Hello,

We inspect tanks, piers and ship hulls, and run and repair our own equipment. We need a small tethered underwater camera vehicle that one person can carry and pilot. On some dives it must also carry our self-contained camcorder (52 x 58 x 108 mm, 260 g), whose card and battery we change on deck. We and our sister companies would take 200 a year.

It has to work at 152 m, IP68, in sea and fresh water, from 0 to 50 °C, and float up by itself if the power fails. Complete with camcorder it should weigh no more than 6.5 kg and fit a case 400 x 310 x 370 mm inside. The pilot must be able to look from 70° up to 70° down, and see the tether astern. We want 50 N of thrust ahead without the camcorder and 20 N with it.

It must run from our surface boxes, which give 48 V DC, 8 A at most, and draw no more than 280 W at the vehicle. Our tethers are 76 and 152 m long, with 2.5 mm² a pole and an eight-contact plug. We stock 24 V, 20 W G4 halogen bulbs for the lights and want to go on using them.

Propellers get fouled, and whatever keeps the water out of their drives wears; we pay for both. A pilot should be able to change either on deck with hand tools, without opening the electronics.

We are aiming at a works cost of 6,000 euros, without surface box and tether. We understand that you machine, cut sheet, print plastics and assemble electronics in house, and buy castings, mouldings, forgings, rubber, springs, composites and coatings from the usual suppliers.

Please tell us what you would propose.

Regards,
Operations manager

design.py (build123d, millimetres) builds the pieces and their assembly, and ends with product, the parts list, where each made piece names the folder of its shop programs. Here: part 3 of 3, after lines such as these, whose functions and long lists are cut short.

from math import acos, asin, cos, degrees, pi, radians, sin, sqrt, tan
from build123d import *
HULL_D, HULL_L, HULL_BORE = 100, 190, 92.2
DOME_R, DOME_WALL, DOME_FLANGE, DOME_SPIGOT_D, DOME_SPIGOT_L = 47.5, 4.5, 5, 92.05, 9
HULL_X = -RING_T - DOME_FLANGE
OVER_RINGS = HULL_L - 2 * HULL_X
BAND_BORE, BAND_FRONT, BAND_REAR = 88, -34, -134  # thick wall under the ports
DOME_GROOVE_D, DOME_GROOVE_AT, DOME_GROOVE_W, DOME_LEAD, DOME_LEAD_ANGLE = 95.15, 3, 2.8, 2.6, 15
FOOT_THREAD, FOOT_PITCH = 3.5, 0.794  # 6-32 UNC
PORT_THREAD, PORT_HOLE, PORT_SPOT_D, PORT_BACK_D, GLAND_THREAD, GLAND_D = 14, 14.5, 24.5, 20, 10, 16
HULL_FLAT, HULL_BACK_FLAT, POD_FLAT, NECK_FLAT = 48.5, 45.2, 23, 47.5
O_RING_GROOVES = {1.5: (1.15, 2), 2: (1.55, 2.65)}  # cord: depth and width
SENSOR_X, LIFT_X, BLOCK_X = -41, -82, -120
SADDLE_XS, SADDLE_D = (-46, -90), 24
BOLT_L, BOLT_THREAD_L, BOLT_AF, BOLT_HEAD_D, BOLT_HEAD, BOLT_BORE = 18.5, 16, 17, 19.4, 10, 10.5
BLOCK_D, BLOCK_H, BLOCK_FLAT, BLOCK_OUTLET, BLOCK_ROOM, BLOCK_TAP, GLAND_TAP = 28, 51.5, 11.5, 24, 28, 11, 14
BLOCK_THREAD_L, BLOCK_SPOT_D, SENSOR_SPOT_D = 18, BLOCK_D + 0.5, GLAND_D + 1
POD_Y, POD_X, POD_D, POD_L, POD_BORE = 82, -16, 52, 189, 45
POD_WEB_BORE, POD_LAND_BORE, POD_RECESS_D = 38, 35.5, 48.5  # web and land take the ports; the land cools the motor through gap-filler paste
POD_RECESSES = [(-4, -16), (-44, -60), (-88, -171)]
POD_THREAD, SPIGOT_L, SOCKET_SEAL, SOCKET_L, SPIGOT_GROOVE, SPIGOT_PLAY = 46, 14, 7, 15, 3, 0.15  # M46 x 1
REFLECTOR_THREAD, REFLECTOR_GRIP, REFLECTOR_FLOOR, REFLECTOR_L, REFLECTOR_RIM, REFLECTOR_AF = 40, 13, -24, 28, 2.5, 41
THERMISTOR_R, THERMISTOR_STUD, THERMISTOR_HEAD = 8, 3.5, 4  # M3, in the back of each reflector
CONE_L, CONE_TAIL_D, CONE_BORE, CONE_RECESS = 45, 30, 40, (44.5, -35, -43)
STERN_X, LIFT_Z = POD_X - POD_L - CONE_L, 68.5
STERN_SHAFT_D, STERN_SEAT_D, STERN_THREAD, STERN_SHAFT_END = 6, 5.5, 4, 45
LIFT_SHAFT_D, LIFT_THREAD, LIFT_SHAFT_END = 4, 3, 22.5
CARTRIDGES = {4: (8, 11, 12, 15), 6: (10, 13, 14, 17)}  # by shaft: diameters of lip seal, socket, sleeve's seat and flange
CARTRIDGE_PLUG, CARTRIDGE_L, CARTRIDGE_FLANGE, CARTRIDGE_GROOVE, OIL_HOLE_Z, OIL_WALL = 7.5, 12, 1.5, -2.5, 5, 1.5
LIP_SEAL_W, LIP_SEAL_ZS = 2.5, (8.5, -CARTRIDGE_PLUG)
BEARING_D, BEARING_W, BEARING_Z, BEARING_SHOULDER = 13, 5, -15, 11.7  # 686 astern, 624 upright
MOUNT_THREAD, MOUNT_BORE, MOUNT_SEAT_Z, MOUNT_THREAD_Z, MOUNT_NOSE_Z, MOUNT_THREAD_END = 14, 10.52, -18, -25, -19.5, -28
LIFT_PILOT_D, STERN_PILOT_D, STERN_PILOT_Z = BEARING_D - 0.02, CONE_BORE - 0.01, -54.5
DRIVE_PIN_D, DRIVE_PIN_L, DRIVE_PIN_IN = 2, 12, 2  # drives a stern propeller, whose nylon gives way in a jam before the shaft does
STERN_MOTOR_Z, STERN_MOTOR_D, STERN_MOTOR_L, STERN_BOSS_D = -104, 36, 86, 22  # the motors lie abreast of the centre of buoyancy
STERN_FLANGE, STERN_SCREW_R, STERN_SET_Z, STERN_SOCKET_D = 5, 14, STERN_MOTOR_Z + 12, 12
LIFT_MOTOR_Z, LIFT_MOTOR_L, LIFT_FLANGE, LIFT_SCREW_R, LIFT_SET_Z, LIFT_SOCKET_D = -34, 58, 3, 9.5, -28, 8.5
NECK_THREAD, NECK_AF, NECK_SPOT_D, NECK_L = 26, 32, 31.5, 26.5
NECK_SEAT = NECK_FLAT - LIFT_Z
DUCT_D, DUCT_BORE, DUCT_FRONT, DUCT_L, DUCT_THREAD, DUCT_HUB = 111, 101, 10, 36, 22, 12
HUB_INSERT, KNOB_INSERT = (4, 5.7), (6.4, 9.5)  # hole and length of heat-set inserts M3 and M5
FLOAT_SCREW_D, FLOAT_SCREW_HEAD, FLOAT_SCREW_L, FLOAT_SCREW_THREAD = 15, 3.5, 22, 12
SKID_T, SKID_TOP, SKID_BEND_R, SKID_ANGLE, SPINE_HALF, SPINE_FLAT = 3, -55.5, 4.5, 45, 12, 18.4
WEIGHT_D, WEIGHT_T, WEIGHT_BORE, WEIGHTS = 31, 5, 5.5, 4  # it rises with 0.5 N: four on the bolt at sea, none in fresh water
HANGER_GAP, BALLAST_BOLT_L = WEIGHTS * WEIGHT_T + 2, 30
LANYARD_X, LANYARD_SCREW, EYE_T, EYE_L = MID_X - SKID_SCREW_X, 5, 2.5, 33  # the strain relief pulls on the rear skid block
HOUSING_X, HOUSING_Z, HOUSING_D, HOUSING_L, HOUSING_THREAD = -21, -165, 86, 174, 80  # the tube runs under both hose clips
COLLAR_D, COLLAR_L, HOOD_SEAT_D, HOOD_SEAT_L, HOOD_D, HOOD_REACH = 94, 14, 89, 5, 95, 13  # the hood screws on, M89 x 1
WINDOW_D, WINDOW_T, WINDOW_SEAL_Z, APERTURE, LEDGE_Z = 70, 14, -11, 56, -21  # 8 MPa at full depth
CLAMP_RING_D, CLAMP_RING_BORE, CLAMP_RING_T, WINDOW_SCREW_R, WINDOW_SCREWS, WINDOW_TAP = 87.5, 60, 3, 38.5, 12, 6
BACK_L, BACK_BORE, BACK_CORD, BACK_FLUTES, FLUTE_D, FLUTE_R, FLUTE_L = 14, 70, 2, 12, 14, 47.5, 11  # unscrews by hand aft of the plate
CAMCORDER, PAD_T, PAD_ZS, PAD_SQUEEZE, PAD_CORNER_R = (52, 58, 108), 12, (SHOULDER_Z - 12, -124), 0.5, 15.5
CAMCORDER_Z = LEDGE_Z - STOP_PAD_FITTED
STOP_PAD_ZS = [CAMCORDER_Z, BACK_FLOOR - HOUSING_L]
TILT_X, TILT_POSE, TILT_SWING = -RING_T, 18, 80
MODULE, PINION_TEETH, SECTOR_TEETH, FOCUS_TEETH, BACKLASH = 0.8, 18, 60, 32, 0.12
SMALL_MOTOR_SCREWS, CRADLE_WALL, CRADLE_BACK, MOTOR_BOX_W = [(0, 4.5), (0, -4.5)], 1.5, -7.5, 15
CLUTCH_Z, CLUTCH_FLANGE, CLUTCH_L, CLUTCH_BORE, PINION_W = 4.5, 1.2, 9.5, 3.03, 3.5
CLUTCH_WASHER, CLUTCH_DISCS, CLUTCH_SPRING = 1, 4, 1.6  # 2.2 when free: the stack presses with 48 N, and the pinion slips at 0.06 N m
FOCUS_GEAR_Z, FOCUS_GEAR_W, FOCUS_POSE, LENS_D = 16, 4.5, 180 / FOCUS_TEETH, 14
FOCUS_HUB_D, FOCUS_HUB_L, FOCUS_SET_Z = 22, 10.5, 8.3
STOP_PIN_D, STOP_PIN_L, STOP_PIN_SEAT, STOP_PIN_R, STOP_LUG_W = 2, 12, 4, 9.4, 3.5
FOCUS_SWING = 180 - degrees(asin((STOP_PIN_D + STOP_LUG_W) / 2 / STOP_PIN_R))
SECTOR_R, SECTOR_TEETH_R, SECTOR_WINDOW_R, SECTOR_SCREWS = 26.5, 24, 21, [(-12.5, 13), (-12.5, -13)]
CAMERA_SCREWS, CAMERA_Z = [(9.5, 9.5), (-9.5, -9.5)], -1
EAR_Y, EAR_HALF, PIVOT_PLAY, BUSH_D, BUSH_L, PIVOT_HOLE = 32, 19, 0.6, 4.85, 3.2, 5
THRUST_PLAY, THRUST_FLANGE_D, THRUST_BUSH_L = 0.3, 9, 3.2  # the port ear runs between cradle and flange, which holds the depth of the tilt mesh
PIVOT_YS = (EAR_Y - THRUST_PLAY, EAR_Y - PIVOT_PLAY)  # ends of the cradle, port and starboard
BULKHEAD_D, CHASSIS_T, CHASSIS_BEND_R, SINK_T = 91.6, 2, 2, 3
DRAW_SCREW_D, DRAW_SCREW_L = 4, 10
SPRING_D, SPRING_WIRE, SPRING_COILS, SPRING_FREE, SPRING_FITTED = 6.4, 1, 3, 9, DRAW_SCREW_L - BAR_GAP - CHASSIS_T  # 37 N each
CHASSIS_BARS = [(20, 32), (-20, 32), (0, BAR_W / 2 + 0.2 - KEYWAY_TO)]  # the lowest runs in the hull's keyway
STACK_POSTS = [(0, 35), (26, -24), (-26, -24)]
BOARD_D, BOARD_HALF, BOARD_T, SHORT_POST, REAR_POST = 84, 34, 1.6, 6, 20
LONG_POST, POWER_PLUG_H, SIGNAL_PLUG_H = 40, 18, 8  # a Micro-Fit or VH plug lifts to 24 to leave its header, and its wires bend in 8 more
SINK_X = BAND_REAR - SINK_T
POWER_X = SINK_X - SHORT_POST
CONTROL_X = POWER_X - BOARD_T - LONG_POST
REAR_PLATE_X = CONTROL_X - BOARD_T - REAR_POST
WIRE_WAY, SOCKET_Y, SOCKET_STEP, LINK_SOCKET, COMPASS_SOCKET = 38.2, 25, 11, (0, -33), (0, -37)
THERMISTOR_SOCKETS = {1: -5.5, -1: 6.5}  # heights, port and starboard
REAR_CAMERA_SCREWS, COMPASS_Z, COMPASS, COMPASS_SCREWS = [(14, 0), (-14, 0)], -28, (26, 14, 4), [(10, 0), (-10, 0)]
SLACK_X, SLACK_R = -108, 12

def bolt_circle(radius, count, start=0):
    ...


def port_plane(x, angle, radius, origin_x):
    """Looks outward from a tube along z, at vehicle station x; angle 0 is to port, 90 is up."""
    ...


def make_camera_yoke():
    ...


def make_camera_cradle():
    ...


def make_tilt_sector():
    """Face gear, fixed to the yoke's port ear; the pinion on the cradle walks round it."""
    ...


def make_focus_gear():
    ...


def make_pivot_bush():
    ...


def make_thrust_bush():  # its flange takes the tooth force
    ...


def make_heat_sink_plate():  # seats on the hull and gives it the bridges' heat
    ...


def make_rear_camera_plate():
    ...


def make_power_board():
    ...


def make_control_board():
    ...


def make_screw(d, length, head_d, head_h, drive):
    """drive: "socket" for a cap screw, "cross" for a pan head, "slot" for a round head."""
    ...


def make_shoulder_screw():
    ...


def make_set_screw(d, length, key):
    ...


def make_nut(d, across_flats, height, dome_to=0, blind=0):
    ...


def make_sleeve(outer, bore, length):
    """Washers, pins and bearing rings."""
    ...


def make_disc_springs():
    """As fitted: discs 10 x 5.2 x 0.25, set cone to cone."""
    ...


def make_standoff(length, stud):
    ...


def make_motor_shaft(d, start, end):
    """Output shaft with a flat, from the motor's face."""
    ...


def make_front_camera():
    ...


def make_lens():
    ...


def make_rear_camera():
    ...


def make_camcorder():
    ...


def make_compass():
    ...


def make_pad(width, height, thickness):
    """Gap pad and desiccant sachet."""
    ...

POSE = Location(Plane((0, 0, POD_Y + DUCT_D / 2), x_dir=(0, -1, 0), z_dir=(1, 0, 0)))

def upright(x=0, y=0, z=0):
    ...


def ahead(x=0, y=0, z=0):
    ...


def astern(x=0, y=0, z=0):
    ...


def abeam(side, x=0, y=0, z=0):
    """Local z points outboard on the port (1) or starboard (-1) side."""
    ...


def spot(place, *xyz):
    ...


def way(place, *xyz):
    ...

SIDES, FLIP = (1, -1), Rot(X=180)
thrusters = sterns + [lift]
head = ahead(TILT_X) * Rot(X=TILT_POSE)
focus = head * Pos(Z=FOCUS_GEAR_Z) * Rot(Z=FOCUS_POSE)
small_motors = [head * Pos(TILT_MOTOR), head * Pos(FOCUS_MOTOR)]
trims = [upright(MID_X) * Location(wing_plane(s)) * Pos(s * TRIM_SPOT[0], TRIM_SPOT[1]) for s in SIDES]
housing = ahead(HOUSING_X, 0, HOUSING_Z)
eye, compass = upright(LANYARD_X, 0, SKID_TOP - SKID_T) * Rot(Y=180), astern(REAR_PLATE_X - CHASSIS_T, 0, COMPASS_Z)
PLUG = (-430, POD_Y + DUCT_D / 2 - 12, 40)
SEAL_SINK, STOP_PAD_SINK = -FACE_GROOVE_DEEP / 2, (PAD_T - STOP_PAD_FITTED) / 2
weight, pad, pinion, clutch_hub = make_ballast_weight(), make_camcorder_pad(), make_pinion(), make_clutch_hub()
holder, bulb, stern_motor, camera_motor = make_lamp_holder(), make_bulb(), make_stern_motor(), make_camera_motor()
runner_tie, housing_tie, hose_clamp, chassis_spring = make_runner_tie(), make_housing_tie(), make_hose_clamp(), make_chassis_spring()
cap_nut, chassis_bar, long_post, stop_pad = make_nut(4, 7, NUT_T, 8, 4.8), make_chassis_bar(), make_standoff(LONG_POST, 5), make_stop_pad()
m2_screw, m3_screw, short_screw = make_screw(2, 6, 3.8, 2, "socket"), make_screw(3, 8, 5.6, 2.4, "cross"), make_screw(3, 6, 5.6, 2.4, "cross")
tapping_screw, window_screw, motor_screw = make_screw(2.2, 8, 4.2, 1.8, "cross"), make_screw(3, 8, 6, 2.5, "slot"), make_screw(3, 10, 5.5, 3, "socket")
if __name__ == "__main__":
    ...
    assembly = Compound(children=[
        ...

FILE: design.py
        *[housing * Pos(Z=z) * pad for z in PAD_ZS],  # Camcorder pad
        *[housing * Pos(Z=z - STOP_PAD_SINK) * stop_pad for z in STOP_PAD_ZS],  # Stop pad
        housing * Pos(Z=CAMCORDER_Z) * make_camcorder(),  # Camcorder-1

        ahead(BAND_FRONT) * make_camera_yoke(),  # Camera yoke-1
        upright(TILT_X, EAR_Y) * Location(Plane.XZ) * make_tilt_sector(),  # Tilt sector-1
        head * make_camera_cradle(),  # Camera cradle-1
        abeam(1, TILT_X, PIVOT_YS[0]) * make_thrust_bush(),  # Thrust bush-1
        abeam(-1, TILT_X, PIVOT_YS[1] + BUSH_L) * FLIP * make_pivot_bush(),  # Pivot bush-1
        *[abeam(s, TILT_X, y + bush) * tapping_screw for s, y, bush in zip(SIDES, PIVOT_YS, (THRUST_BUSH_L, BUSH_L))],  # Tapping screw
        *[head * Pos(*at, CAMERA_Z + BOARD_T) * tapping_screw for at in CAMERA_SCREWS],  # Tapping screw
        *[abeam(1, TILT_X + x, EAR_Y + CHASSIS_T, z) * tapping_screw for x, z in SECTOR_SCREWS],  # Tapping screw
        head * Pos(Z=CAMERA_Z) * make_front_camera(),  # Front camera-1
        head * make_lens(),  # Lens-1
        focus * make_focus_gear(),  # Focus gear-1
        focus * Pos(0, -STOP_PIN_R, STOP_PIN_SEAT - STOP_PIN_L) * make_sleeve(STOP_PIN_D, 0, STOP_PIN_L),  # Focus stop pin-1
        focus * Pos(0, LENS_D / 2 + 4, FOCUS_SET_Z) * Rot(X=-90) * make_set_screw(2, 4, 0.9),  # Focus set screw-1
        *[place * camera_motor for place in small_motors],  # Camera gearmotor
        *[place * make_motor_shaft(3, -5.9, 10) for place in small_motors],  # Camera gearmotor output
        *[place * Pos(*at, CRADLE_WALL) * make_screw(1.6, 4, 3, 1.6, "socket") for place in small_motors for at in SMALL_MOTOR_SCREWS],  # Small motor screw
        *[place * Pos(Z=CLUTCH_Z) * clutch_hub for place in small_motors],  # Clutch hub
        small_motors[0] * Pos(Z=CLUTCH_Z) * pinion,  # Tilt pinion-1
        small_motors[1] * Pos(Z=CLUTCH_Z) * pinion,  # Focus pinion-1
        *[place * Pos(Z=CLUTCH_Z + PINION_W) * make_sleeve(10, 5.3, CLUTCH_WASHER) for place in small_motors],  # Clutch washer
        *[place * Pos(Z=CLUTCH_Z + PINION_W + CLUTCH_WASHER) * make_disc_springs() for place in small_motors],  # Disc spring stack
        *[place * Pos(Z=CLUTCH_Z + PINION_W + CLUTCH_WASHER + CLUTCH_SPRING) * make_nut(5, 8, 2.5) for place in small_motors],  # Clutch nut

        astern(BAND_REAR) * make_heat_sink_plate(),  # Heat sink plate-1
        *[ahead(BAND_REAR, *at) * chassis_bar for at in CHASSIS_BARS],  # Chassis bar
        *[astern(SINK_X, *at) * m3_screw for at in CHASSIS_BARS],  # Chassis screw
        *[ahead(BAND_FRONT + CHASSIS_T, *at) * chassis_spring for at in CHASSIS_BARS],  # Chassis spring
        *[ahead(BAND_FRONT + CHASSIS_T + SPRING_FITTED, *at) * make_shoulder_screw() for at in CHASSIS_BARS],  # Shoulder screw
        ahead(REAR_PLATE_X, 0, COMPASS_Z) * make_pad(36, 14, 7),  # Desiccant pack-1
        astern(SINK_X) * make_pad(36, 50, SHORT_POST + 0.5),  # Thermal pad-1
        *[astern(SINK_X, *at) * make_standoff(SHORT_POST, 5) for at in STACK_POSTS],  # Short standoff
        astern(POWER_X) * make_power_board(),  # Power board-1
        astern(CONTROL_X) * make_control_board(),  # Control board-1
        *[astern(POWER_X - BOARD_T, *at) * long_post for at in STACK_POSTS],  # Long standoff
        *[astern(CONTROL_X - BOARD_T, *at) * make_standoff(REAR_POST, 5) for at in STACK_POSTS],  # Rear standoff
        astern(REAR_PLATE_X) * make_rear_camera_plate(),  # Rear camera plate-1
        *[astern(REAR_PLATE_X - CHASSIS_T, *at) * short_screw for at in STACK_POSTS],  # M3 screw
        astern(REAR_PLATE_X - CHASSIS_T) * make_rear_camera(),  # Rear camera-1
        *[ahead(REAR_PLATE_X, *at) * m2_screw for at in REAR_CAMERA_SCREWS],  # M2 screw
        compass * make_compass(),  # Compass-1
        *[compass * Pos(*at, COMPASS[2]) * m2_screw for at in COMPASS_SCREWS],  # M2 screw
    ])

    def made(name, material, finish, *threads, **more):
        more.update({"threads": list(threads)} if threads else {})
        return {name: {"folder": name.lower().replace(" ", "_"), "material": material, "finish": finish, **more}}

    def thread(male, d, pitch, z0, z1, at=(0, 0)):
        return {"male": male, "d": d, "pitch": pitch, "from": [*at, z0], "to": [*at, z1]}

    def side_thread(d, plane, depth):
        return {"male": False, "d": d, "pitch": 1, "from": list(plane.origin), "to": list(plane.offset(-depth).origin)}

    def copies(name, *numbers):
        return [f"{name}-{n}" for n in numbers]

    def put(names, come=None, travel=40, **more):
        return {"put": [names] if isinstance(names, str) else names, **({"from": come, "travel": travel} if come else {}), **more}

    def cable(d, finish, *points):
        """Points (place, direction) in vehicle axes, on the hull."""
        return {"d": d, "finish": finish, "through": [p if isinstance(p, list) else ["hull", spot(POSE, *p[0]), way(POSE, *p[1])] for p in points]}

    MALE, FEMALE = True, False
    FORE, AFT, UP, DOWN = way(POSE, 1, 0, 0), way(POSE, -1, 0, 0), way(POSE, 0, 0, 1), way(POSE, 0, 0, -1)
    OUTBOARD, LENS_WAY, LENS_BACK = [way(POSE, 0, s, 0) for s in SIDES], way(head, 0, 0, 1), way(head, 0, 0, -1)
    ALU, SHEET, STAINLESS, BRASS, ACETAL = "aluminium 6061-T6", "aluminium 5052-H32", "stainless steel 316", "brass C360", "acetal (POM)"
    BLACK, YELLOW = "#141416 anodised", "#d8c410 paint"
    MOTOR_SHAFT = "stainless steel 303"  # about as noble as the 316 sockets and brass hubs on it: salt air gets in whenever the hull is opened
    STERN_UNIT = "36 mm brushed DC gear motor 36 V 80 W, 4:1, 1800 rpm, with stainless shaft and suppression capacitors"
    LIFT_UNIT = "24 mm brushed DC motor 36 V 25 W, 6000 rpm, with stainless shaft and suppression capacitors"
    SMALL_UNIT = "12 mm DC gear motor 5 V 0.5 W, 1000:1, 20 rpm, with stainless shaft and suppression capacitor"
    SHAFTS = ["Stern shaft-1", "Stern shaft-2", "Vertical shaft-1"]
    MOTORS = ["Stern gearmotor-1", "Stern gearmotor-2", "Vertical motor-1"]
    ROTORS = ["Stern gearmotor output-1", "Stern gearmotor output-2", "Vertical motor rotor-1"]
    MOUNTS = ["Stern motor mount-1", "Stern motor mount-2", "Vertical motor mount-1"]
    CASINGS = ["Tail cone-1", "Tail cone-2", "Thruster neck-1"]
    CASING_SEALS = ["Pod O-ring-3", "Pod O-ring-4", "Neck O-ring-1"]
    MOTOR_SCREWS = [copies("Gearmotor screw", 1, 2, 3, 4), copies("Gearmotor screw", 5, 6, 7, 8), copies("M2 screw", 1, 2, 3)]
    SET_SCREWS = ["Stern set screw-1", "Stern set screw-2", "Vertical set screw-1"]
    PROPELLERS = ["Port propeller-1", "Starboard propeller-1", "Vertical propeller-1"]
    PROPELLER_FITTINGS = [[f"{name}-{n}" for name in ("Drive pin", "Propeller washer", "Propeller nut")] for n in (1, 2)] + [["Shaft nut-1", "Hub insert-1"]]
    SHAFT_WASHERS = ["Stern nylon washer-1", "Stern nylon washer-2", "Nylon washer-5"]
    PINIONS = ["Tilt pinion-1", "Focus pinion-1"]
    AXES = ["port thruster", "starboard thruster", "vertical thruster"]

    def own(k, name, count=1):
        """The copies that thruster k has of a piece that comes in a stern size and a vertical one."""
        return copies(f"Stern {name[0].lower()}{name[1:]}", *range(k * count + 1, (k + 1) * count + 1)) if k < 2 else copies(name, *range(1, count + 1))

    def pod_steps(k):
        out, pair = OUTBOARD[k], (2 * k + 1, 2 * k + 2)
        return [put(copies("Port O-ring", *pair), out), put(copies("Pod saddle", *pair), out),
                {"group": f"pod {k + 1}", "steps": [put(f"Pod tube-{k + 1}"), put(copies("Port O-ring", *[n + 5 for n in pair]), OUTBOARD[1 - k])]},
                put(f"@pod {k + 1}", out),
                *[put(f"Hollow bolt-{n}", path=[way(POSE, 0, -35 * SIDES[k], 0), way(POSE, 120, 0, 0)]) for n in pair[::-1]]]

    def thruster_steps(k):
        n, out, inward = k + 1, way(thrusters[k], 0, 0, 1), way(thrusters[k], 0, 0, -1)
        outer_seal, inner_seal = own(k, "Lip seal", 2)
        return [{"group": f"drive {n}", "steps": [
                    put([MOTORS[k], ROTORS[k]]), put(SHAFTS[k], out, 60), put(MOUNTS[k], out, 150), put(MOTOR_SCREWS[k], out, 60),
                    put(own(k, "Bearing inner ring") + own(k, "Bearing outer ring"), out, 65), put(own(k, "Shaft clip"), way(thrusters[k], -1, 0, 0)),
                    put(SET_SCREWS[k], way(thrusters[k], 1, 0, 0)), put(CASINGS[k], out, 110), put(CASING_SEALS[k], inward, 150)]},
                put(f"@drive {n}", out, 150),
                {"group": f"cartridge {n}", "steps": [
                    put(own(k, "Cartridge core")), put(own(k, "Cartridge sleeve"), out), put(outer_seal, out), put(inner_seal, inward),
                    put(own(k, "Cartridge O-ring"), inward)]},
                put(f"@cartridge {n}", out, 60), put(SHAFT_WASHERS[k], out)]

    def propeller_steps(k):
        pin, *fittings = PROPELLER_FITTINGS[k]
        return [put(pin, way(thrusters[k], 1, 0, 0)), *[put(name, AFT, 60) for name in (f"Duct-{k + 1}", PROPELLERS[k], *fittings)]]

    def lamp_steps(n):
        return [{"group": f"lamp {n}", "steps": [put(f"Reflector-{n}"), put(f"Thermistor-{n}", AFT), put(f"Lamp holder-{n}", FORE),
                                                 put(copies("Holder screw", 2 * n - 1, 2 * n), FORE)]},
                put(f"@lamp {n}", FORE), put(f"Bulb-{n}", FORE), put(f"Pod O-ring-{n}", FORE), put(f"Lamp dome-{n}", FORE)]

    def to_socket(side, z, board_x):
        """Through a notch of the heat sink plate, past the board's edge and down into its socket."""
        face, bend = board_x - BOARD_T, (WIRE_WAY - SOCKET_Y) / 2
        back = face - (POWER_PLUG_H if board_x == POWER_X else SIGNAL_PLUG_H)
        return [((BAND_REAR + 2, side * WIRE_WAY, z), (-1, 0, 0)), ((back, side * WIRE_WAY, z), (-1, 0, 0)),
                ((back - bend, side * (SOCKET_Y + bend), z), (0, -side, 0)), ((back, side * SOCKET_Y, z), (1, 0, 0)),
                ((face, side * SOCKET_Y, z), (1, 0, 0))]

    def slack(y, z, first=0):
        """A turn of slack in the hull's middle bay, so that the lead plugs in with the boards drawn out."""
        turn = [(k, -sin(k * pi / 2), cos(k * pi / 2)) for k in range(first, 5)]
        return [((SLACK_X + SLACK_R * u, y * (1 + 0.035 * (k - 4)), z + SLACK_R * (v - 1)), (-v, 0, u)) for k, u, v in turn]

    def out_of_pod(side, off, z, radius, step):
        """Three turns of slack, so that tail cone or reflector can be unscrewed and drawn out, then through the front hollow bolt, off its axis."""
        x, turns = SADDLE_XS[0] + off, [(k - 13, cos(k * pi / 2), sin(k * pi / 2)) for k in range(14)]
        return [*[((x + step * k, side * (POD_Y + radius * u), radius * v), (step / 20, -side * v, u)) for k, u, v in turns],
                *[((x, side * y, z), (0, -side, 0)) for y in (HULL_BACK_FLAT + BOLT_L, HULL_BACK_FLAT - BOLT_HEAD)]]

    def from_tether(y):
        outlet = HULL_FLAT + BLOCK_OUTLET
        return [((BLOCK_X - BLOCK_FLAT - 2, y, outlet), (1, 0, 0)), ((BLOCK_X - 6, y, outlet), (1, 0, 0)), ((BLOCK_X, y, outlet - 6), (0, 0, -1)),
                ((BLOCK_X, y, HULL_BACK_FLAT - BOLT_HEAD - 1), (0, 0, -1))]

    def held(*features):
        """Round faces (diameter, z, band) that seal, fit or run."""
        return {"general": "ISO 2768-mK", "features": [{"at": [d / 2 * cos(2), d / 2 * sin(2), z], "size": band, "ra": ra[0] if ra else 0.8} for d, z, band, *ra in features]}

    def spigot_fits(thread, shoulder, way, cord=1.5):
        return [(thread + 1 - SPIGOT_PLAY, shoulder + way * (SOCKET_SEAL - 1.5), "h9"), (thread + 1 - 2 * O_RING_GROOVES[cord][0], shoulder + way * SPIGOT_GROOVE, "h9")]

    def socket_fit(thread, mouth):
        return thread + 1, mouth + SPIGOT_GROOVE, "H9"

    product = {
        "name": "Tethered underwater inspection ROV",
        "yearly": 200,
        "pieces": {
            **made("Hull", ALU, BLACK, side_thread(NECK_THREAD, port_plane(LIFT_X, 90, NECK_FLAT, HULL_X), 6)),
            **made("Main dome", "acrylic", "clear"),
            **made("Dome ring", ALU, BLACK),
            **made("Tie rod", STAINLESS, "stainless steel"),
            **made("Pod saddle", ALU, BLACK),
            **made("Hollow bolt", ALU, "aluminium", thread(MALE, PORT_THREAD, 1, BOLT_L - BOLT_THREAD_L, BOLT_L)),
            **made("Tether block", ALU, BLACK, thread(FEMALE, PORT_THREAD, 1, 0, BLOCK_THREAD_L), thread(FEMALE, 6, 1, BLOCK_H - BLOCK_TAP, BLOCK_H)),
            **made("Pod tube", ALU, BLACK, thread(MALE, POD_THREAD, 1, SOCKET_SEAL + 1, SPIGOT_L), thread(FEMALE, POD_THREAD, 1, SOCKET_SEAL - POD_L, SOCKET_L - POD_L),
                   thread(FEMALE, REFLECTOR_THREAD, 1, SPIGOT_L - REFLECTOR_GRIP - 1, SOCKET_SEAL),
                   *[side_thread(PORT_THREAD, port_plane(x, 180, POD_FLAT, POD_X), 7) for x in SADDLE_XS]),
            **made("Lamp dome", "acrylic", "#c9cdd0 plastic", thread(FEMALE, POD_THREAD, 1, SOCKET_SEAL, SOCKET_L)),  # opal, lets light through
            **made("Reflector", ALU, "aluminium", thread(MALE, REFLECTOR_THREAD, 1, -REFLECTOR_GRIP, -8)),
            **made("Tail cone", ALU, BLACK, thread(MALE, POD_THREAD, 1, -CONE_L - SPIGOT_L, -CONE_L - SOCKET_SEAL - 1),
                   thread(MALE, DUCT_THREAD, 1, 2 - DUCT_HUB, 0), thread(FEMALE, MOUNT_THREAD, 1, MOUNT_THREAD_Z, MOUNT_SEAT_Z)),
            **made("Stern motor mount", ALU, "aluminium", thread(MALE, MOUNT_THREAD, 1, MOUNT_THREAD_END, MOUNT_NOSE_Z)),
            **made("Vertical motor mount", ALU, "aluminium", thread(MALE, MOUNT_THREAD, 1, MOUNT_THREAD_END, MOUNT_NOSE_Z)),
            **made("Thruster neck", ALU, BLACK, thread(MALE, NECK_THREAD, 1, -NECK_L, NECK_SEAT - 1.5), thread(FEMALE, MOUNT_THREAD, 1, -NECK_L, MOUNT_SEAT_Z)),
            **made("Stern shaft", STAINLESS, "stainless steel"),
            **made("Vertical shaft", STAINLESS, "stainless steel"),
            **made("Cartridge core", BRASS, "brass"),
            **made("Cartridge sleeve", "acrylic", "clear"),
            **made("Stern cartridge core", BRASS, "brass"),
            **made("Stern cartridge sleeve", "acrylic", "clear"),
            **made("Duct", "PA6-GF30", "black plastic", thread(FEMALE, DUCT_THREAD, 1, -DUCT_HUB, 0)),
            **made("Port propeller", "PA12", "black plastic"),
            **made("Starboard propeller", "PA12", "black plastic"),
            **made("Vertical propeller", "PA12", "black plastic"),
            **made("Float shell", "ASA", "#d8c410 plastic"),
            **made("Float cap", "ASA", "#d8c410 plastic"),
            **made("Float core", "foam", "#c8b820 plastic"),
            **made("Float screw", STAINLESS, "stainless steel", thread(MALE, 6, 1, -FLOAT_SCREW_L, FLOAT_SCREW_THREAD - FLOAT_SCREW_L)),
            **made("Skid", SHEET, BLACK),
            **made("Skid block", ALU, BLACK),
            **made("Keyed skid block", ALU, BLACK),
            **made("Ballast hanger", SHEET, BLACK),
            **made("Ballast weight", STAINLESS, "black paint"),
            **made("Ballast knob", "ASA", "#e0b000 plastic"),
            **made("Payload plate", "HDPE", "#d9d4c3 plastic"),
            **made("Housing tube", ALU, YELLOW, thread(FEMALE, HOUSING_THREAD, 1, SOCKET_SEAL - HOUSING_L, SOCKET_L - HOUSING_L),
                   thread(MALE, HOOD_SEAT_D, 1, 1.5 - HOOD_SEAT_L, 0), inside="black paint"),
            **made("Housing back", ACETAL, "white plastic", thread(MALE, HOUSING_THREAD, 1, SOCKET_SEAL + 1, SPIGOT_L)),
            **made("Housing window", "acrylic", "clear"),
            **made("Window gasket", "rubber EPDM", "black rubber"),
            **made("Window ring", ALU, "#85868c anodised"),
            **made("Lens hood", ACETAL, "#25282e plastic", thread(FEMALE, HOOD_SEAT_D, 1, 0.7 - HOOD_SEAT_L, 0)),
            **made("Camcorder pad", "foam", "black plastic"),
            **made("Stop pad", "foam", "black plastic"),
            **made("Camera yoke", SHEET, BLACK),
            **made("Camera cradle", "PA12", "black plastic"),
            **made("Tilt sector", "PA12", "white plastic"),
            "Tilt pinion": {"folder": "pinion", "material": ACETAL, "finish": "white plastic"},
            "Focus pinion": {"folder": "pinion", "material": ACETAL, "finish": "black plastic"},
            **made("Focus gear", ACETAL, "black plastic"),
            **made("Clutch hub", BRASS, "brass"),
            **made("Pivot bush", BRASS, "brass"),
            **made("Thrust bush", BRASS, "brass"),
            **made("Chassis bar", ALU, "aluminium"),
            **made("Chassis spring", "spring steel", "blackened steel"),
            **made("Heat sink plate", SHEET, "aluminium"),
            **made("Rear camera plate", SHEET, BLACK),
            **made("Power board", "FR4", "green plastic"),
            **made("Control board", "FR4", "green plastic"),

            "Dome O-ring": {"bought": "ORING 91x2", "material": "rubber NBR"},
            "Port O-ring": {"bought": "ORING 17x1.5", "material": "rubber NBR"},
            "Pod O-ring": {"bought": "ORING 44x1.5", "material": "rubber NBR"},
            "Gland O-ring": {"bought": "ORING 10x1.5", "material": "rubber NBR"},
            "Neck O-ring": {"bought": "ORING 27x1.5", "material": "rubber NBR"},
            "Cartridge O-ring": {"bought": "ORING 8.5x1.5", "material": "rubber NBR"},
            "Stern cartridge O-ring": {"bought": "ORING 10.5x1.5", "material": "rubber NBR"},
            "Window O-ring": {"bought": "ORING 69.5x1.5", "material": "rubber NBR"},
            "Back O-ring": {"bought": "ORING 77x2", "material": "rubber NBR"},
            "Lip seal": {"bought": "spring-energised PTFE rotary shaft seal 4 x 8 x 2.5, 35 bar, 2 m/s", "material": "PTFE", "finish": "black plastic", "grams": 0.2},
            "Stern lip seal": {"bought": "spring-energised PTFE rotary shaft seal 6 x 10 x 2.5, 35 bar, 2 m/s", "material": "PTFE", "finish": "black plastic", "grams": 0.3},
            "Stern nylon washer": {"bought": "NYLON M6", "finish": "black plastic"},
            "Nylon washer": {"bought": "NYLON M4", "finish": "black plastic"},
            "Skid washer": {"bought": "nylon washer no. 6", "material": "PA6", "finish": "black plastic", "grams": 0.02},

            **{name: {"bought": size, "material": STAINLESS, "finish": "stainless steel"} for name, size in {
                "Jam nut": "ISO4035 M4", "Cap nut": "DIN1587 M4", "Shaft nut": "ISO4032 M3", "Propeller washer": "ISO7089 M4", "Clutch washer": "ISO7089 M5",
                "Drive pin": f"ISO2338 {DRIVE_PIN_D}x{DRIVE_PIN_L}", "Lanyard screw": "ISO4762 M5x10",
                "Holder screw": "ISO4762 M2x10", "M2 screw": "ISO4762 M2x6", "Gearmotor screw": "ISO4762 M3x10", "Small motor screw": "ISO4762 M1.6x4",
                "Ballast bolt": f"ISO4762 M5x{BALLAST_BOLT_L}", "Block screw": "ISO7045 M3x8", "M3 screw": "ISO7045 M3x6", "Trim screw": "ISO7380 M5x16",
                "Stern set screw": "ISO4026 M3x4", "Vertical set screw": "ISO4026 M3x3", "Focus set screw": "ISO4026 M2x4",
                "Tapping screw": "TAPPING 2.2x8", "Chassis screw": "ISO7045 M3x8", "Shaft clip": "DIN6799 3.2", "Stern shaft clip": "DIN6799 5"}.items()},
            "Skid screw": {"bought": "pan head screw 6-32 UNC x 1/2", "material": STAINLESS, "finish": "stainless steel", "grams": 1.4,
                           "threads": [thread(MALE, FOOT_THREAD, FOOT_PITCH, 0, -12.7)]},
            "Window screw": {"bought": "slotted round head screw M3 x 8", "material": STAINLESS, "finish": "stainless steel", "grams": 0.8,
                             "threads": [thread(MALE, 3, 0.5, 0, -8)]},
            "Shoulder screw": {"bought": "socket shoulder screw 4 x 10, M3 x 6", "material": "steel", "finish": "blackened steel", "grams": 2.1,
                               "threads": [thread(MALE, 3, 0.5, -DRAW_SCREW_L, -DRAW_SCREW_L - 6)]},
            "Block dowel": {"bought": "grooved pin 2 x 6, ISO 8740", "material": STAINLESS, "finish": "stainless steel", "grams": 0.15},
            "Focus stop pin": {"bought": "grooved pin 2 x 12, ISO 8740", "material": STAINLESS, "finish": "stainless steel", "grams": 0.3},
            "Clutch nut": {"bought": "ISO4035 M5", "material": BRASS, "finish": "brass"},
            "Propeller nut": {"bought": "self-locking cap nut M4, DIN 986", "material": STAINLESS, "finish": "stainless steel", "grams": 1.5,
                              "threads": [thread(FEMALE, 4, 0.7, 0, 7)]},
            "Disc spring stack": {"bought": "four disc springs 10 x 5.2 x 0.25 in series, free height 2.2", "material": "stainless spring steel 301",
                                  "finish": "stainless steel", "grams": 0.45},
            **{name: {"bought": f"knurled heat-set insert M{d} x {length}, for a {hole} hole", "material": BRASS, "finish": "brass", "grams": grams,
                      "threads": [thread(FEMALE, d, pitch, 0, length)]}
               for name, d, pitch, (hole, length), grams in (("Hub insert", LIFT_THREAD, 0.5, HUB_INSERT, 0.3), ("Knob insert", 5, 0.8, KNOB_INSERT, 1.1))},
            "Lanyard eye": {"bought": "swaged eye terminal for 2 mm wire rope, 5.3 eye", "material": STAINLESS, "finish": "stainless steel", "grams": 5},
            "Compass": {"bought": "potted tilt-compensated compass module, I2C, 3.3 V 0.03 W", "material": "ABS", "finish": "black plastic", "grams": 3},
            "Bearing outer ring": {"bought": "BEARING 624"},
            "Bearing inner ring": {"bought": "BEARING 624"},
            "Stern bearing outer ring": {"bought": "BEARING 686"},
            "Stern bearing inner ring": {"bought": "BEARING 686"},
            **{name: {"bought": f"hexagon standoff M3 x {length}, male and female", "material": ALU, "finish": "aluminium", "grams": grams,
                      "threads": [thread(MALE, 3, 0.5, 0, -5), thread(FEMALE, 3, 0.5, length, max(0.8, length - 7))]}
               for name, length, grams in (("Short standoff", SHORT_POST, 0.4), ("Long standoff", LONG_POST, 2.8), ("Rear standoff", REAR_POST, 1.4))},
            "Stern gearmotor": {"bought": STERN_UNIT, "material": "steel", "finish": "zinc steel", "grams": 330,
                                "threads": [thread(FEMALE, 3, 0.5, 0, -7, at) for at in bolt_circle(STERN_SCREW_R, 4, 45)]},
            "Stern gearmotor output": {"bought": STERN_UNIT, "material": MOTOR_SHAFT, "finish": "stainless steel", "grams": 7},
            "Vertical motor": {"bought": LIFT_UNIT, "material": "steel", "finish": "blackened steel", "grams": 125,
                               "threads": [thread(FEMALE, 2, 0.4, 0, -4, at) for at in bolt_circle(LIFT_SCREW_R, 3, 60)]},
            "Vertical motor rotor": {"bought": LIFT_UNIT, "material": MOTOR_SHAFT, "finish": "stainless steel", "grams": 1},
            "Camera gearmotor": {"bought": SMALL_UNIT, "material": "steel", "finish": "zinc steel", "grams": 10,
                                 "threads": [thread(FEMALE, 1.6, 0.35, 0, -3.2, at) for at in SMALL_MOTOR_SCREWS]},
            "Camera gearmotor output": {"bought": SMALL_UNIT, "material": MOTOR_SHAFT, "finish": "stainless steel", "grams": 0.8},
            "Front camera": {"bought": "colour board camera 26 x 26, 570 lines, 5 V 1 W", "material": "FR4", "finish": "black plastic", "grams": 6,
                             "threads": [thread(FEMALE, 12, 0.5, 12, 3)]},
            "Lens": {"bought": "M12 board lens 3.6 mm", "material": "glass", "finish": "black plastic", "grams": 6, "threads": [thread(MALE, 12, 0.5, 4, 13)]},
            "Rear camera": {"bought": "monochrome camera module with LED ring, 5 V 1.5 W", "material": "ABS", "finish": "black plastic", "grams": 18,
                            "threads": [thread(FEMALE, 2, 0.4, 0, 5, at) for at in REAR_CAMERA_SCREWS]},
            "Camcorder": {"bought": "self-contained HD camcorder", "material": "ABS", "finish": "#10131c plastic", "grams": 260},
            "Lamp holder": {"bought": "ceramic lamp holder G4", "material": "ceramic", "finish": "white plastic", "grams": 4},
            "Bulb": {"bought": "halogen bulb G4 24 V 20 W", "material": "glass", "finish": "clear", "grams": 2},
            "Thermistor": {"bought": "screw-in NTC thermistor 10k, M3, to 200 C", "material": BRASS, "finish": "brass", "grams": 1,
                           "threads": [thread(MALE, 3, 0.5, 0, -THERMISTOR_STUD)]},
            "Pressure sensor": {"bought": "pressure sensor 20 bar, 5 V 0.05 W, M10 x 1", "material": STAINLESS, "finish": "stainless steel", "grams": 21,
                                "threads": [thread(MALE, GLAND_THREAD, 1, 0, -9)]},
            "Lead penetrator": {"bought": "potted cable gland M10 x 1 for 8 mm cable", "material": ALU, "finish": "black plastic", "grams": 8,
                                "threads": [thread(MALE, GLAND_THREAD, 1, 0, -6)]},
            "Tether plug": {"bought": "underwater plug, 8 contacts, 48 V 10 A, with locking sleeve", "material": "rubber CR", "finish": "black rubber", "grams": 30},
            "Desiccant pack": {"bought": "self-adhesive silica gel sachet", "material": "silica gel", "finish": "white plastic", "grams": 4},
            "Thermal pad": {"bought": "self-adhesive thermal gap pad 36 x 50 x 6.5, 6 W/mK", "material": "silicone", "finish": "grey plastic", "grams": 28},
            "Runner tie": {"bought": "cable tie 4.8 x 120, UV black", "material": "PA6", "finish": "black plastic", "grams": 1},
            "Housing tie": {"bought": "cable tie 4.8 x 370, UV black", "material": "PA6", "finish": "black plastic", "grams": 2.5, "flexible": True},
            "Hose clamp": {"bought": "worm-drive hose clip 8 mm, 80 to 100", "material": STAINLESS, "finish": "stainless steel", "grams": 22, "flexible": True},
        },
        "bodies": {
            "hull": ["Hull-1"],
            **{AXES[k]: [SHAFTS[k], ROTORS[k], PROPELLERS[k], SET_SCREWS[k], *PROPELLER_FITTINGS[k], *own(k, "Bearing inner ring"), *own(k, "Shaft clip")]
               for k in range(3)},
            "camera head": ["Camera cradle-1", "Front camera-1", *copies("Camera gearmotor", 1, 2), *copies("Small motor screw", 1, 2, 3, 4),
                            "Thrust bush-1", "Pivot bush-1", *copies("Tapping screw", 1, 2, 3, 4)],
            "lens": ["Lens-1", "Focus gear-1", "Focus stop pin-1", "Focus set screw-1"],
            # Each pinion turns with its hub by friction, and slips on it at the stops
            **{body: [PINIONS[n - 1], *[f"{name}-{n}" for name in ("Camera gearmotor output", "Clutch hub", "Clutch washer", "Disc spring stack", "Clutch nut")]]
               for body, n in (("tilt pinion", 1), ("focus pinion", 2))},
        },
        "joins": [
            # A cartridge is pushed in by hand, held by its O-ring and kept by the propeller's hub or nut
            *[join for k in range(3) for join in (
                [*own(k, "Cartridge sleeve"), *own(k, "Cartridge core"), "glue"],
                *[[seal, *own(k, "Cartridge core"), "press"] for seal in own(k, "Lip seal", 2)],
                [*own(k, "Cartridge O-ring"), CASINGS[k], "press"])],
            # Spring contacts grip the bulbs' pins; the hubs take retaining compound; the foam pads pull out by hand
            *[join for n in (1, 2) for join in (
                [f"Bulb-{n}", f"Lamp holder-{n}", "press"], [f"Clutch hub-{n}", f"Camera gearmotor output-{n}", "glue"],
                [f"Camcorder pad-{n}", "Housing tube-1", "press"], [f"Camcorder pad-{n}", "Camcorder-1", "press"],
                [f"Hose clamp-{n}", "Housing tube-1", "clamp"])],
            *[[tie, other, "tie"] for tie in copies("Housing tie", 1, 2, 3) for other in ("Housing tube-1", "Payload plate-1")],
            *[[tie, other, "tie"] for tie in copies("Runner tie", *range(1, 7)) for other in ("Skid-1", "Payload plate-1")],
            ["Stop pad-1", "Camcorder-1", "press"], ["Stop pad-2", "Housing back-1", "press"],
            ["Focus stop pin-1", "Focus gear-1", "press"], ["Block dowel-1", "Tether block-1", "press"],
            ["Hub insert-1", PROPELLERS[2], "press"], ["Knob insert-1", "Ballast knob-1", "press"],  # knurled and set with heat
            ["Float core-1", "Float shell-1", "glue"], ["Float cap-1", "Float shell-1", "glue"], ["Float cap-1", "Float core-1", "glue"],
            ["Desiccant pack-1", "Rear camera plate-1", "glue"], ["Thermal pad-1", "Heat sink plate-1", "glue"],  # self-adhesive, they peel off
        ],
        "joints": [
            *[{"name": name, "type": "hinge", "on": "hull", "moves": name, "at": spot(place, 0, 0, BEARING_Z + BEARING_W / 2), "axis": axis}
              for name, place, axis in zip(AXES, thrusters, (FORE, FORE, UP))],
            {"name": "tilt", "type": "hinge", "on": "hull", "moves": "camera head", "at": spot(head, 0, 0, 0), "axis": OUTBOARD[0],
             "range": [-TILT_SWING - TILT_POSE, TILT_SWING - TILT_POSE]},
            {"name": "focus", "type": "screw", "on": "camera head", "moves": "lens", "at": spot(head, 0, 0, 8), "axis": LENS_WAY, "pitch": 0.5,
             "range": [round(s * FOCUS_SWING - FOCUS_POSE, 1) for s in (-1, 1)]},
            *[{"name": name, "type": "hinge", "on": "camera head", "moves": name, "at": spot(place, 0, 0, 0), "axis": LENS_WAY}
              for name, place in zip(("tilt pinion", "focus pinion"), small_motors)],
        ],
        "stops": [{"joint": "tilt", "at": s * TILT_SWING - TILT_POSE, "between": ["Camera cradle-1", "Tilt sector-1"]} for s in SIDES],
        "couples": [
            {"follows": "tilt pinion", "drive": "tilt", "ratio": SECTOR_TEETH / PINION_TEETH, "between": [PINIONS[0], "Tilt sector-1"]},
            {"follows": "focus pinion", "drive": "focus", "ratio": -FOCUS_TEETH / PINION_TEETH, "between": [PINIONS[1], "Focus gear-1"]},
        ],
        "drives": [
            *[{"joint": AXES[k], "by": [MOTORS[k], ROTORS[k]], "rated": 0.35, "peak": 0.65, "speed": 10800} for k in range(2)],
            {"joint": AXES[2], "by": [MOTORS[2], ROTORS[2]], "rated": 0.037, "peak": 0.08, "speed": 36000},
            {"joint": "tilt", "by": ["Camera gearmotor-1", "Camera gearmotor output-1"], "rated": 0.12, "peak": 0.2, "speed": 35},
            {"joint": "focus", "by": ["Camera gearmotor-2", "Camera gearmotor output-2"], "rated": 0.05, "peak": 0.1, "speed": 65},
        ],
        "tools": [{"on": "Lens-1", "at": spot(head, 0, 0, 28.5), "payload_kg": 0}],
        # Rails: 48 V, 8 A from the surface box, whose electronic breaker guards the tether and whose main switch is the stop.
        #        The tether has 2.5 mm2 a pole: 1.1 ohm at 76 m, 2.1 ohm at 152 m. Motors are wound for 36 V, bulbs for 24 V, and both are fed by pulse width.
        #        All rated loads take 258 W: 41 V and 6.2 A at 76 m. At 152 m both stern motors have 37 V; past that the processor holds the sum to 7 A.
        #        12 V for the gate drivers and 5 V, 1 A from the power board; 3.3 V, 0.1 A from the control board's regulator.
        # Stern motors: 2.6 A rated, 4.7 A at peak torque and low speed; one fused bridge each, by a 0.38 mm2 pair through each pod's front hollow bolt.
        # Lamps: in parallel on the power board's fused dimmer, by a pair through the same bolts.
        # Thermistors: one on each reflector, by a pair to the control board, which dims the lamps from 65 C and ends them at 75 C, or if a pair is open.
        # The lamp domes need water to cool them: 60 s after the last sign of it (2 m of depth, or a thruster's wet current) the lamps are held to a quarter power.
        # Vertical motor: 0.8 A rated, 1.8 A at peak; the third fused bridge, by a pair inside the hull.
        # A thruster that draws under half the current that its pulse width gives in water is running dry: the processor stops it after 20 s.
        # The slung housing drags 31 under the thrust line: the processor eases the stern thrust at 30 degrees of pitch, read by the compass, which leaves 11 N with it.
        # Tilt and focus motors, front camera: dual bridge and video switch on the control board, by a seven-core ribbon.
        # Pressure sensor, compass, rear camera, the tether's video and CAN pairs: sockets on the control board.
        # No lead fits a socket of another kind: inlet VH, stern motors Micro-Fit, vertical motor PH, lamps XH; signals GH, each kind with its own pin count.
        "cables": [
            cable(8, "black rubber", ((BLOCK_X - BLOCK_FLAT - 4, 0, HULL_FLAT + BLOCK_OUTLET), (-1, 0, 0)),
                  ((-OVER_RINGS - 10, 0, HULL_FLAT + BLOCK_OUTLET), (-1, 0, 0)), ((-335, 60, 72), (-0.6, 0.8, -0.2)), (PLUG, (-1, 0, 0))),
            *[cable(1.8, finish, *from_tether(y), *slack(2 * y - 14, z, 1), *to_socket(-1, z, POWER_X))
              for finish, y, z in (("red plastic", -2, 2 - SOCKET_STEP), ("black plastic", -0.1, -2 - SOCKET_STEP))],
            cable(2, "blue plastic", *from_tether(1.9), *slack(17, 1.5 * SOCKET_STEP, 1), *to_socket(1, 1.5 * SOCKET_STEP, CONTROL_X)),
            *[cable(2.2, "red plastic", ((STERN_X - STERN_MOTOR_Z + STERN_MOTOR_L + 3, s * POD_Y, -8), (0.3, s, -0.2)), *out_of_pod(s, -2, -1, 13, 0.7),
                    ((SADDLE_XS[0] - 12, s * 26, -3), (-1, 0, 0)), *slack(s * 28, 0), *to_socket(s, 0, POWER_X)) for s in SIDES],
            *[cable(2, "white plastic", ((POD_X + SPIGOT_L + REFLECTOR_FLOOR, s * POD_Y, 0), (-1, 0, 0)), *out_of_pod(s, 1, 0, 7.5, -0.55),
                    ((SADDLE_XS[0] - 12, s * 22, 3), (-1, 0, 0.2)), *slack(s * 23, SOCKET_STEP), *to_socket(s, SOCKET_STEP, POWER_X)) for s in SIDES],
            *[cable(1, "blue plastic", ((POD_X + SPIGOT_L - REFLECTOR_L - THERMISTOR_HEAD, s * (POD_Y + THERMISTOR_R), 0), (-1, 0, 0)),
                    *out_of_pod(s, 2, 2.5, 15, -0.4), ((SADDLE_XS[0] - 6, s * 30, 4), (-1, 0, 0)), *slack(s * 34, z), *to_socket(s, z, CONTROL_X))
              for s, z in THERMISTOR_SOCKETS.items()],
            cable(2, "red plastic", ((LIFT_X, 0, LIFT_Z + LIFT_MOTOR_Z - LIFT_MOTOR_L), (0, 0, -1)), ((LIFT_X - 9, 5, -33), (-1, 0.5, 0)),
                  *slack(17, -SOCKET_STEP), *to_socket(1, -SOCKET_STEP, POWER_X)),
            cable(2, "black plastic", ((SENSOR_X, 0, HULL_FLAT - 9), (0, 0, -1)), ((LIFT_X + 12, -18, 20), (-1, -0.2, 0)),
                  *slack(-31, 1.5 * SOCKET_STEP), *to_socket(-1, 1.5 * SOCKET_STEP, CONTROL_X)),
            cable(1, "grey plastic", ["camera head", spot(head, 0, 0, CAMERA_Z), LENS_BACK], ["camera head", spot(head, 0, 0, CRADLE_BACK - 2), LENS_BACK],
                  ((BAND_FRONT + 9, 10, -2), (-0.4, 0, -1)), ((BAND_FRONT, 0, -12), (-1, -0.3, 0)), ((LIFT_X, -22, -14), (-1, -0.2, 0)),
                  *slack(-31, -0.5 * SOCKET_STEP), *to_socket(-1, -0.5 * SOCKET_STEP, CONTROL_X)),
            *[cable(1, finish, ["camera head", spot(place, 0, y, -24), LENS_BACK], ["camera head", spot(head, s * 11, y, -18), way(head, -s, 0, 0)],
                    ["camera head", spot(head, s * 3, y, CRADLE_BACK - 2), LENS_WAY], ["camera head", spot(head, s * 3, y, CAMERA_Z), LENS_WAY])
              for s, place in zip(SIDES, small_motors) for y, finish in ((2, "red plastic"), (-2, "black plastic"))],
            cable(2, "black plastic", ((REAR_PLATE_X - CHASSIS_T, 0, 0), (1, 0, 0)), ((CONTROL_X - BOARD_T, 0, 0), (1, 0, 0))),
            cable(1, "grey plastic", ((REAR_PLATE_X - CHASSIS_T - 2, 0, COMPASS_Z - COMPASS[1] / 2), (0, 0, -1)), ((REAR_PLATE_X, 0, -40), (1, 0, 0)),
                  ((CONTROL_X - BOARD_T - 6, *COMPASS_SOCKET), (1, 0, 0)), ((CONTROL_X - BOARD_T, *COMPASS_SOCKET), (1, 0, 0))),
            cable(1, "grey plastic", ((POWER_X - BOARD_T, *LINK_SOCKET), (-1, 0, 0)), ((CONTROL_X + LONG_POST / 2, 0, LINK_SOCKET[1] + 12), (-1, 0, 0)),
                  ((CONTROL_X, *LINK_SOCKET), (-1, 0, 0))),
            # Strain-relief lanyard of coated wire rope: it trails from its eye under the stern, and ends in a loop for the tether's clip
            cable(2.6, "black plastic", ((LANYARD_X - EYE_L, 0, SKID_TOP - SKID_T - EYE_T / 2), (-1, 0, 0)), ((-252, -18, -70), (0, -1, -0.5)),
                  ((-230, -35, -84), (1, 0, 0)), ((-110, -36, -84), (1, 0, 0)), ((-86, -46, -72), (0.5, -0.7, 0.5)),
                  ((-80, -70, -54), (0, -1, 0.5)), ((-80, -108, -38), (0, -1, 0.38)), ((-80, -185, -2), (0, -1, 0.6)),
                  ((-80, -203, 9), (0, -1, 0.6)), ((-88, -210, 13), (-1, 0, 0)), ((-96, -202, 8), (0, 1, -0.6)), ((-82.6, -180, -5), (0, 1, -0.6))),
        ],
        # Removable thread lock on hollow bolts, set screws, motor screws and mounts, clutch nuts, the vertical propeller and its nut
        # and the skid's screws; none on or near acrylic. O-rings are greased, the cartridges filled with oil, and the stern motors' cans and the
        # heat sink plate's seat pasted. The window screws are set in insulating jointing compound.
        # Hollow bolts: 10 N m, by a 17 socket on an angle nutrunner from the hull's open ends, before the leads go in.
        # Tail cones: greased, and seated with 15 N m by a 32 spanner. Stern propeller nuts: 0.8 N m, against the shaft's shoulder.
        # The leads pass the hollow bolts one by one with their plugs on, the largest first, and are plugged in from the sides of the board stack
        # before it is pushed home; the inlet's wires pass with bare crimped contacts, which snap into their plug inside the hull.
        # Each thruster's set screw is tightened with the clipped bearing held against the mount's nose, which places the shaft on the motor's.
        # The front skid block is slid back to enter, with its key in the hull's seat, and its screws are tightened after the skid screws.
        "order": [
            put("Hull-1"), *pod_steps(0), *pod_steps(1),
            *thruster_steps(2), {"group": "sensor", "steps": [put("Pressure sensor-1"), put("Gland O-ring-2", DOWN)]}, put("@sensor", UP),
            {"group": "gland", "steps": [put("Lead penetrator-1"), put("Gland O-ring-1", FORE)]},
            {"group": "tether block", "steps": [put("Tether block-1"), put("Block dowel-1", DOWN), put("@gland", AFT)]},
            put("Port O-ring-5", UP), put("@tether block", UP, 60), put("Hollow bolt-5", path=[way(POSE, 0, 0, -35), way(POSE, -120, 0, 0)]),
            *thruster_steps(0), *thruster_steps(1), *lamp_steps(1), *lamp_steps(2),
            {"group": "cradle", "steps": [
                put("Camera cradle-1"), put("Front camera-1", LENS_WAY), put(copies("Tapping screw", 3, 4), LENS_WAY),
                *[put([f"Camera gearmotor-{n}", f"Camera gearmotor output-{n}"], LENS_BACK) for n in (1, 2)],
                put(copies("Small motor screw", 1, 2, 3, 4), LENS_WAY),
                put("Lens-1", LENS_WAY), {"group": "focus", "steps": [put("Focus gear-1"), put("Focus stop pin-1", LENS_BACK)]}, put("@focus", LENS_WAY),
                put("Focus set screw-1", way(focus, 0, 1, 0)),
                put(copies("Clutch hub", 1, 2), LENS_WAY), put(PINIONS, LENS_WAY),
                *[put(copies(name, 1, 2), LENS_WAY) for name in ("Clutch washer", "Disc spring stack", "Clutch nut")],
                put("Tilt sector-1", OUTBOARD[0])]},
            {"group": "camera head", "steps": [
                put("Camera yoke-1"), put("@cradle", FORE, 60),
                *[put(name, OUTBOARD[k]) for k, bush in enumerate(("Thrust bush-1", "Pivot bush-1")) for name in (bush, f"Tapping screw-{k + 1}")],
                put(copies("Tapping screw", 5, 6), OUTBOARD[0])]},
            {"group": "rear camera", "steps": [
                put("Rear camera plate-1"), put(["Rear camera-1", "Compass-1"], AFT), put(copies("M2 screw", 4, 5), FORE), put(copies("M2 screw", 6, 7), AFT),
                put("Desiccant pack-1", FORE)]},
            {"group": "board stack", "steps": [
                put("Heat sink plate-1"), put(copies("Chassis bar", 1, 2, 3), FORE), put(copies("Chassis screw", 1, 2, 3), AFT),
                *[put(names, AFT) for names in (copies("Short standoff", 1, 2, 3), "Thermal pad-1", "Power board-1", copies("Long standoff", 1, 2, 3),
                                                "Control board-1", copies("Rear standoff", 1, 2, 3), "@rear camera", copies("M3 screw", 3, 4, 5))]]},
            put("@board stack", AFT, 180), put("@camera head", FORE, 80), *[put(copies(name, 1, 2, 3), FORE, 60) for name in ("Chassis spring", "Shoulder screw")],
            *[put(f"{name}-{n}", come, 90) for name in ("Dome O-ring", "Main dome", "Dome ring") for n, come in ((1, FORE), (2, AFT))],
            put(copies("Tie rod", 1, 2), FORE, 240), put(copies("Nylon washer", 1, 3), FORE), put(copies("Cap nut", 1, 3), FORE),
            put(copies("Nylon washer", 2, 4), AFT), put(copies("Jam nut", 1, 2), AFT), put(copies("Cap nut", 2, 4), AFT),
            *propeller_steps(0), *propeller_steps(1), put("Shaft nut-1", UP),
            {"group": "vertical propeller", "steps": [put(PROPELLERS[2]), put("Hub insert-1", DOWN)]}, put("@vertical propeller", UP, 50),
            {"group": "skid", "steps": [
                put("Skid-1"), put(["Keyed skid block-1", "Skid block-1"], UP), put(copies("Block screw", 1, 2, 3, 4), DOWN),
                put("Lanyard eye-1", DOWN), put("Lanyard screw-1", DOWN),
                put("Ballast hanger-1", DOWN), put(copies("M3 screw", 1, 2), DOWN),
                *[put(f"Ballast weight-{n + 1}", DOWN) for n in range(WEIGHTS)], put("Ballast bolt-1", AFT, 60),
                {"group": "knob", "steps": [put("Ballast knob-1"), put("Knob insert-1", AFT)]}, put("@knob", FORE),
                *[put(name, way(place, 0, 0, 1)) for k, place in enumerate(trims)
                  for name in (*copies("Ballast weight", WEIGHTS + 2 * k + 1, WEIGHTS + 2 * k + 2), f"Trim screw-{k + 1}")]]},
            put("@skid", DOWN),
            *[put(copies(name, *pair), come) for pair, come in (((1, 2), FORE), ((3, 4), AFT)) for name in ("Skid washer", "Skid screw")],
            {"group": "float", "steps": [put("Float shell-1"), put("Float core-1", UP, 80), put("Float cap-1", UP)]},
            put("@float", UP, 90), put("Float screw-1", UP),
            {"group": "housing", "steps": [
                put("Housing tube-1"), *[put(f"{name}-1", FORE) for name in ("Window gasket", "Window O-ring", "Housing window", "Window ring")],
                put(copies("Window screw", *range(1, WINDOW_SCREWS + 1)), FORE), put("Lens hood-1", FORE),
                {"group": "camcorder", "steps": [put("Camcorder-1"), put("Camcorder pad-2", AFT), put("Camcorder pad-1", FORE), put("Stop pad-1", FORE)]},
                put("@camcorder", AFT, 150),
                {"group": "back", "steps": [put("Housing back-1"), put("Back O-ring-1", FORE), put("Stop pad-2", FORE)]},
                put("@back", AFT, 80)]},
            {"group": "payload", "steps": [
                put("Payload plate-1"), put("@housing", DOWN), put(copies("Housing tie", 1, 2, 3), in_place="tied"), put(copies("Hose clamp", 1, 2), in_place="threaded")]},
            put("@payload", DOWN), put(copies("Runner tie", *range(1, 7)), in_place="tied"),
            put("Tether plug-1", AFT),  # comes moulded on its lead, and is fitted with the gland
        ],
        "show": [
            {"light": True, "seconds": 0.5},
            {"move": {"vertical thruster": -1440, "tilt": TILT_SWING - TILT_POSE}, "seconds": 1.8},
            {"move": {"port thruster": 1440, "starboard thruster": -1440, "tilt": -70}, "seconds": 3.5},
            {"move": {"port thruster": 2160, "starboard thruster": -720, "vertical thruster": 0, "tilt": 0, "focus": 120}, "seconds": 2},
        ],
        "tolerances": {
            "Hull": held(*[(d, end + s * (DOME_GROOVE_AT + z), "H9") for end, s in ((0, -1), (-HULL_L, 1))
                           for d, z in ((HULL_BORE, DOME_GROOVE_W + 1), (DOME_GROOVE_D, 1))]),
            "Main dome": held((DOME_SPIGOT_D, -DOME_FLANGE - DOME_GROOVE_AT, "h9")),
            "Pod tube": held(*spigot_fits(POD_THREAD, 0, 1), socket_fit(POD_THREAD, -POD_L), (POD_LAND_BORE, POD_RECESSES[1][1] - 5, "H10", 1.6)),
            "Lamp dome": held(socket_fit(POD_THREAD, 0)),
            **{name: held((BEARING_D, BEARING_Z + BEARING_W / 2, "H7"), (CARTRIDGES[d][1], CARTRIDGE_GROOVE, "H8"), *more) for name, d, more in (
                ("Tail cone", STERN_SHAFT_D, [*spigot_fits(POD_THREAD, -CONE_L, -1), (CONE_BORE, STERN_PILOT_Z - 2, "H7")]), ("Thruster neck", LIFT_SHAFT_D, []))},
            "Stern motor mount": held((STERN_PILOT_D, STERN_PILOT_Z - 2, "h7"), (STERN_BOSS_D + 0.01, STERN_MOTOR_Z + 1, "H7")),
            "Vertical motor mount": held((LIFT_PILOT_D, BEARING_Z - 2, "h7"), (MOUNT_BORE, LIFT_MOTOR_Z + 1, "H8")),
            **{name: held((d, BEARING_Z + BEARING_W / 2, "h6", 0.4), (d, OIL_HOLE_Z, "h6", 0.2))
               for name, d in (("Stern shaft", STERN_SHAFT_D), ("Vertical shaft", LIFT_SHAFT_D))},
            **{name: held((socket - 0.05, -0.7, "h8"), (socket - 2.4, CARTRIDGE_GROOVE, "h9"), *[(seal, z + 1, "H8") for z in LIP_SEAL_ZS])
               for name, (seal, socket, *_) in (("Stern cartridge core", CARTRIDGES[STERN_SHAFT_D]), ("Cartridge core", CARTRIDGES[LIFT_SHAFT_D]))},
            "Thrust bush": {"general": "ISO 2768-fH", "datums": [[1.6, 0, 0]], "features": [{"at": [BUSH_D / 2 + 1, 0, CHASSIS_T + THRUST_PLAY], "place": 0.02}]},
            "Housing tube": held(socket_fit(HOUSING_THREAD, -HOUSING_L), (WINDOW_D + 0.1, -3, "H9"), (WINDOW_D + 2 * O_RING_GROOVES[1.5][0], WINDOW_SEAL_Z, "H9")),
            "Housing window": held((WINDOW_D, WINDOW_T / 2, "h9")),
            "Housing back": held(*spigot_fits(HOUSING_THREAD, 0, 1, BACK_CORD)),
        },
        "balances": True,  # it swims
        "stands": False,  # with the housing under its skid, a hand steadies it on deck
        # Mass: 3.8 kg for the vehicle, and an estimate of 1.4 kg for plate, housing and camcorder.
        "spec": {"grams": 5200, "volts": 48, "watts": 280, "ip": 68, "depth_m": 152, "celsius": [0, 50]},
    }
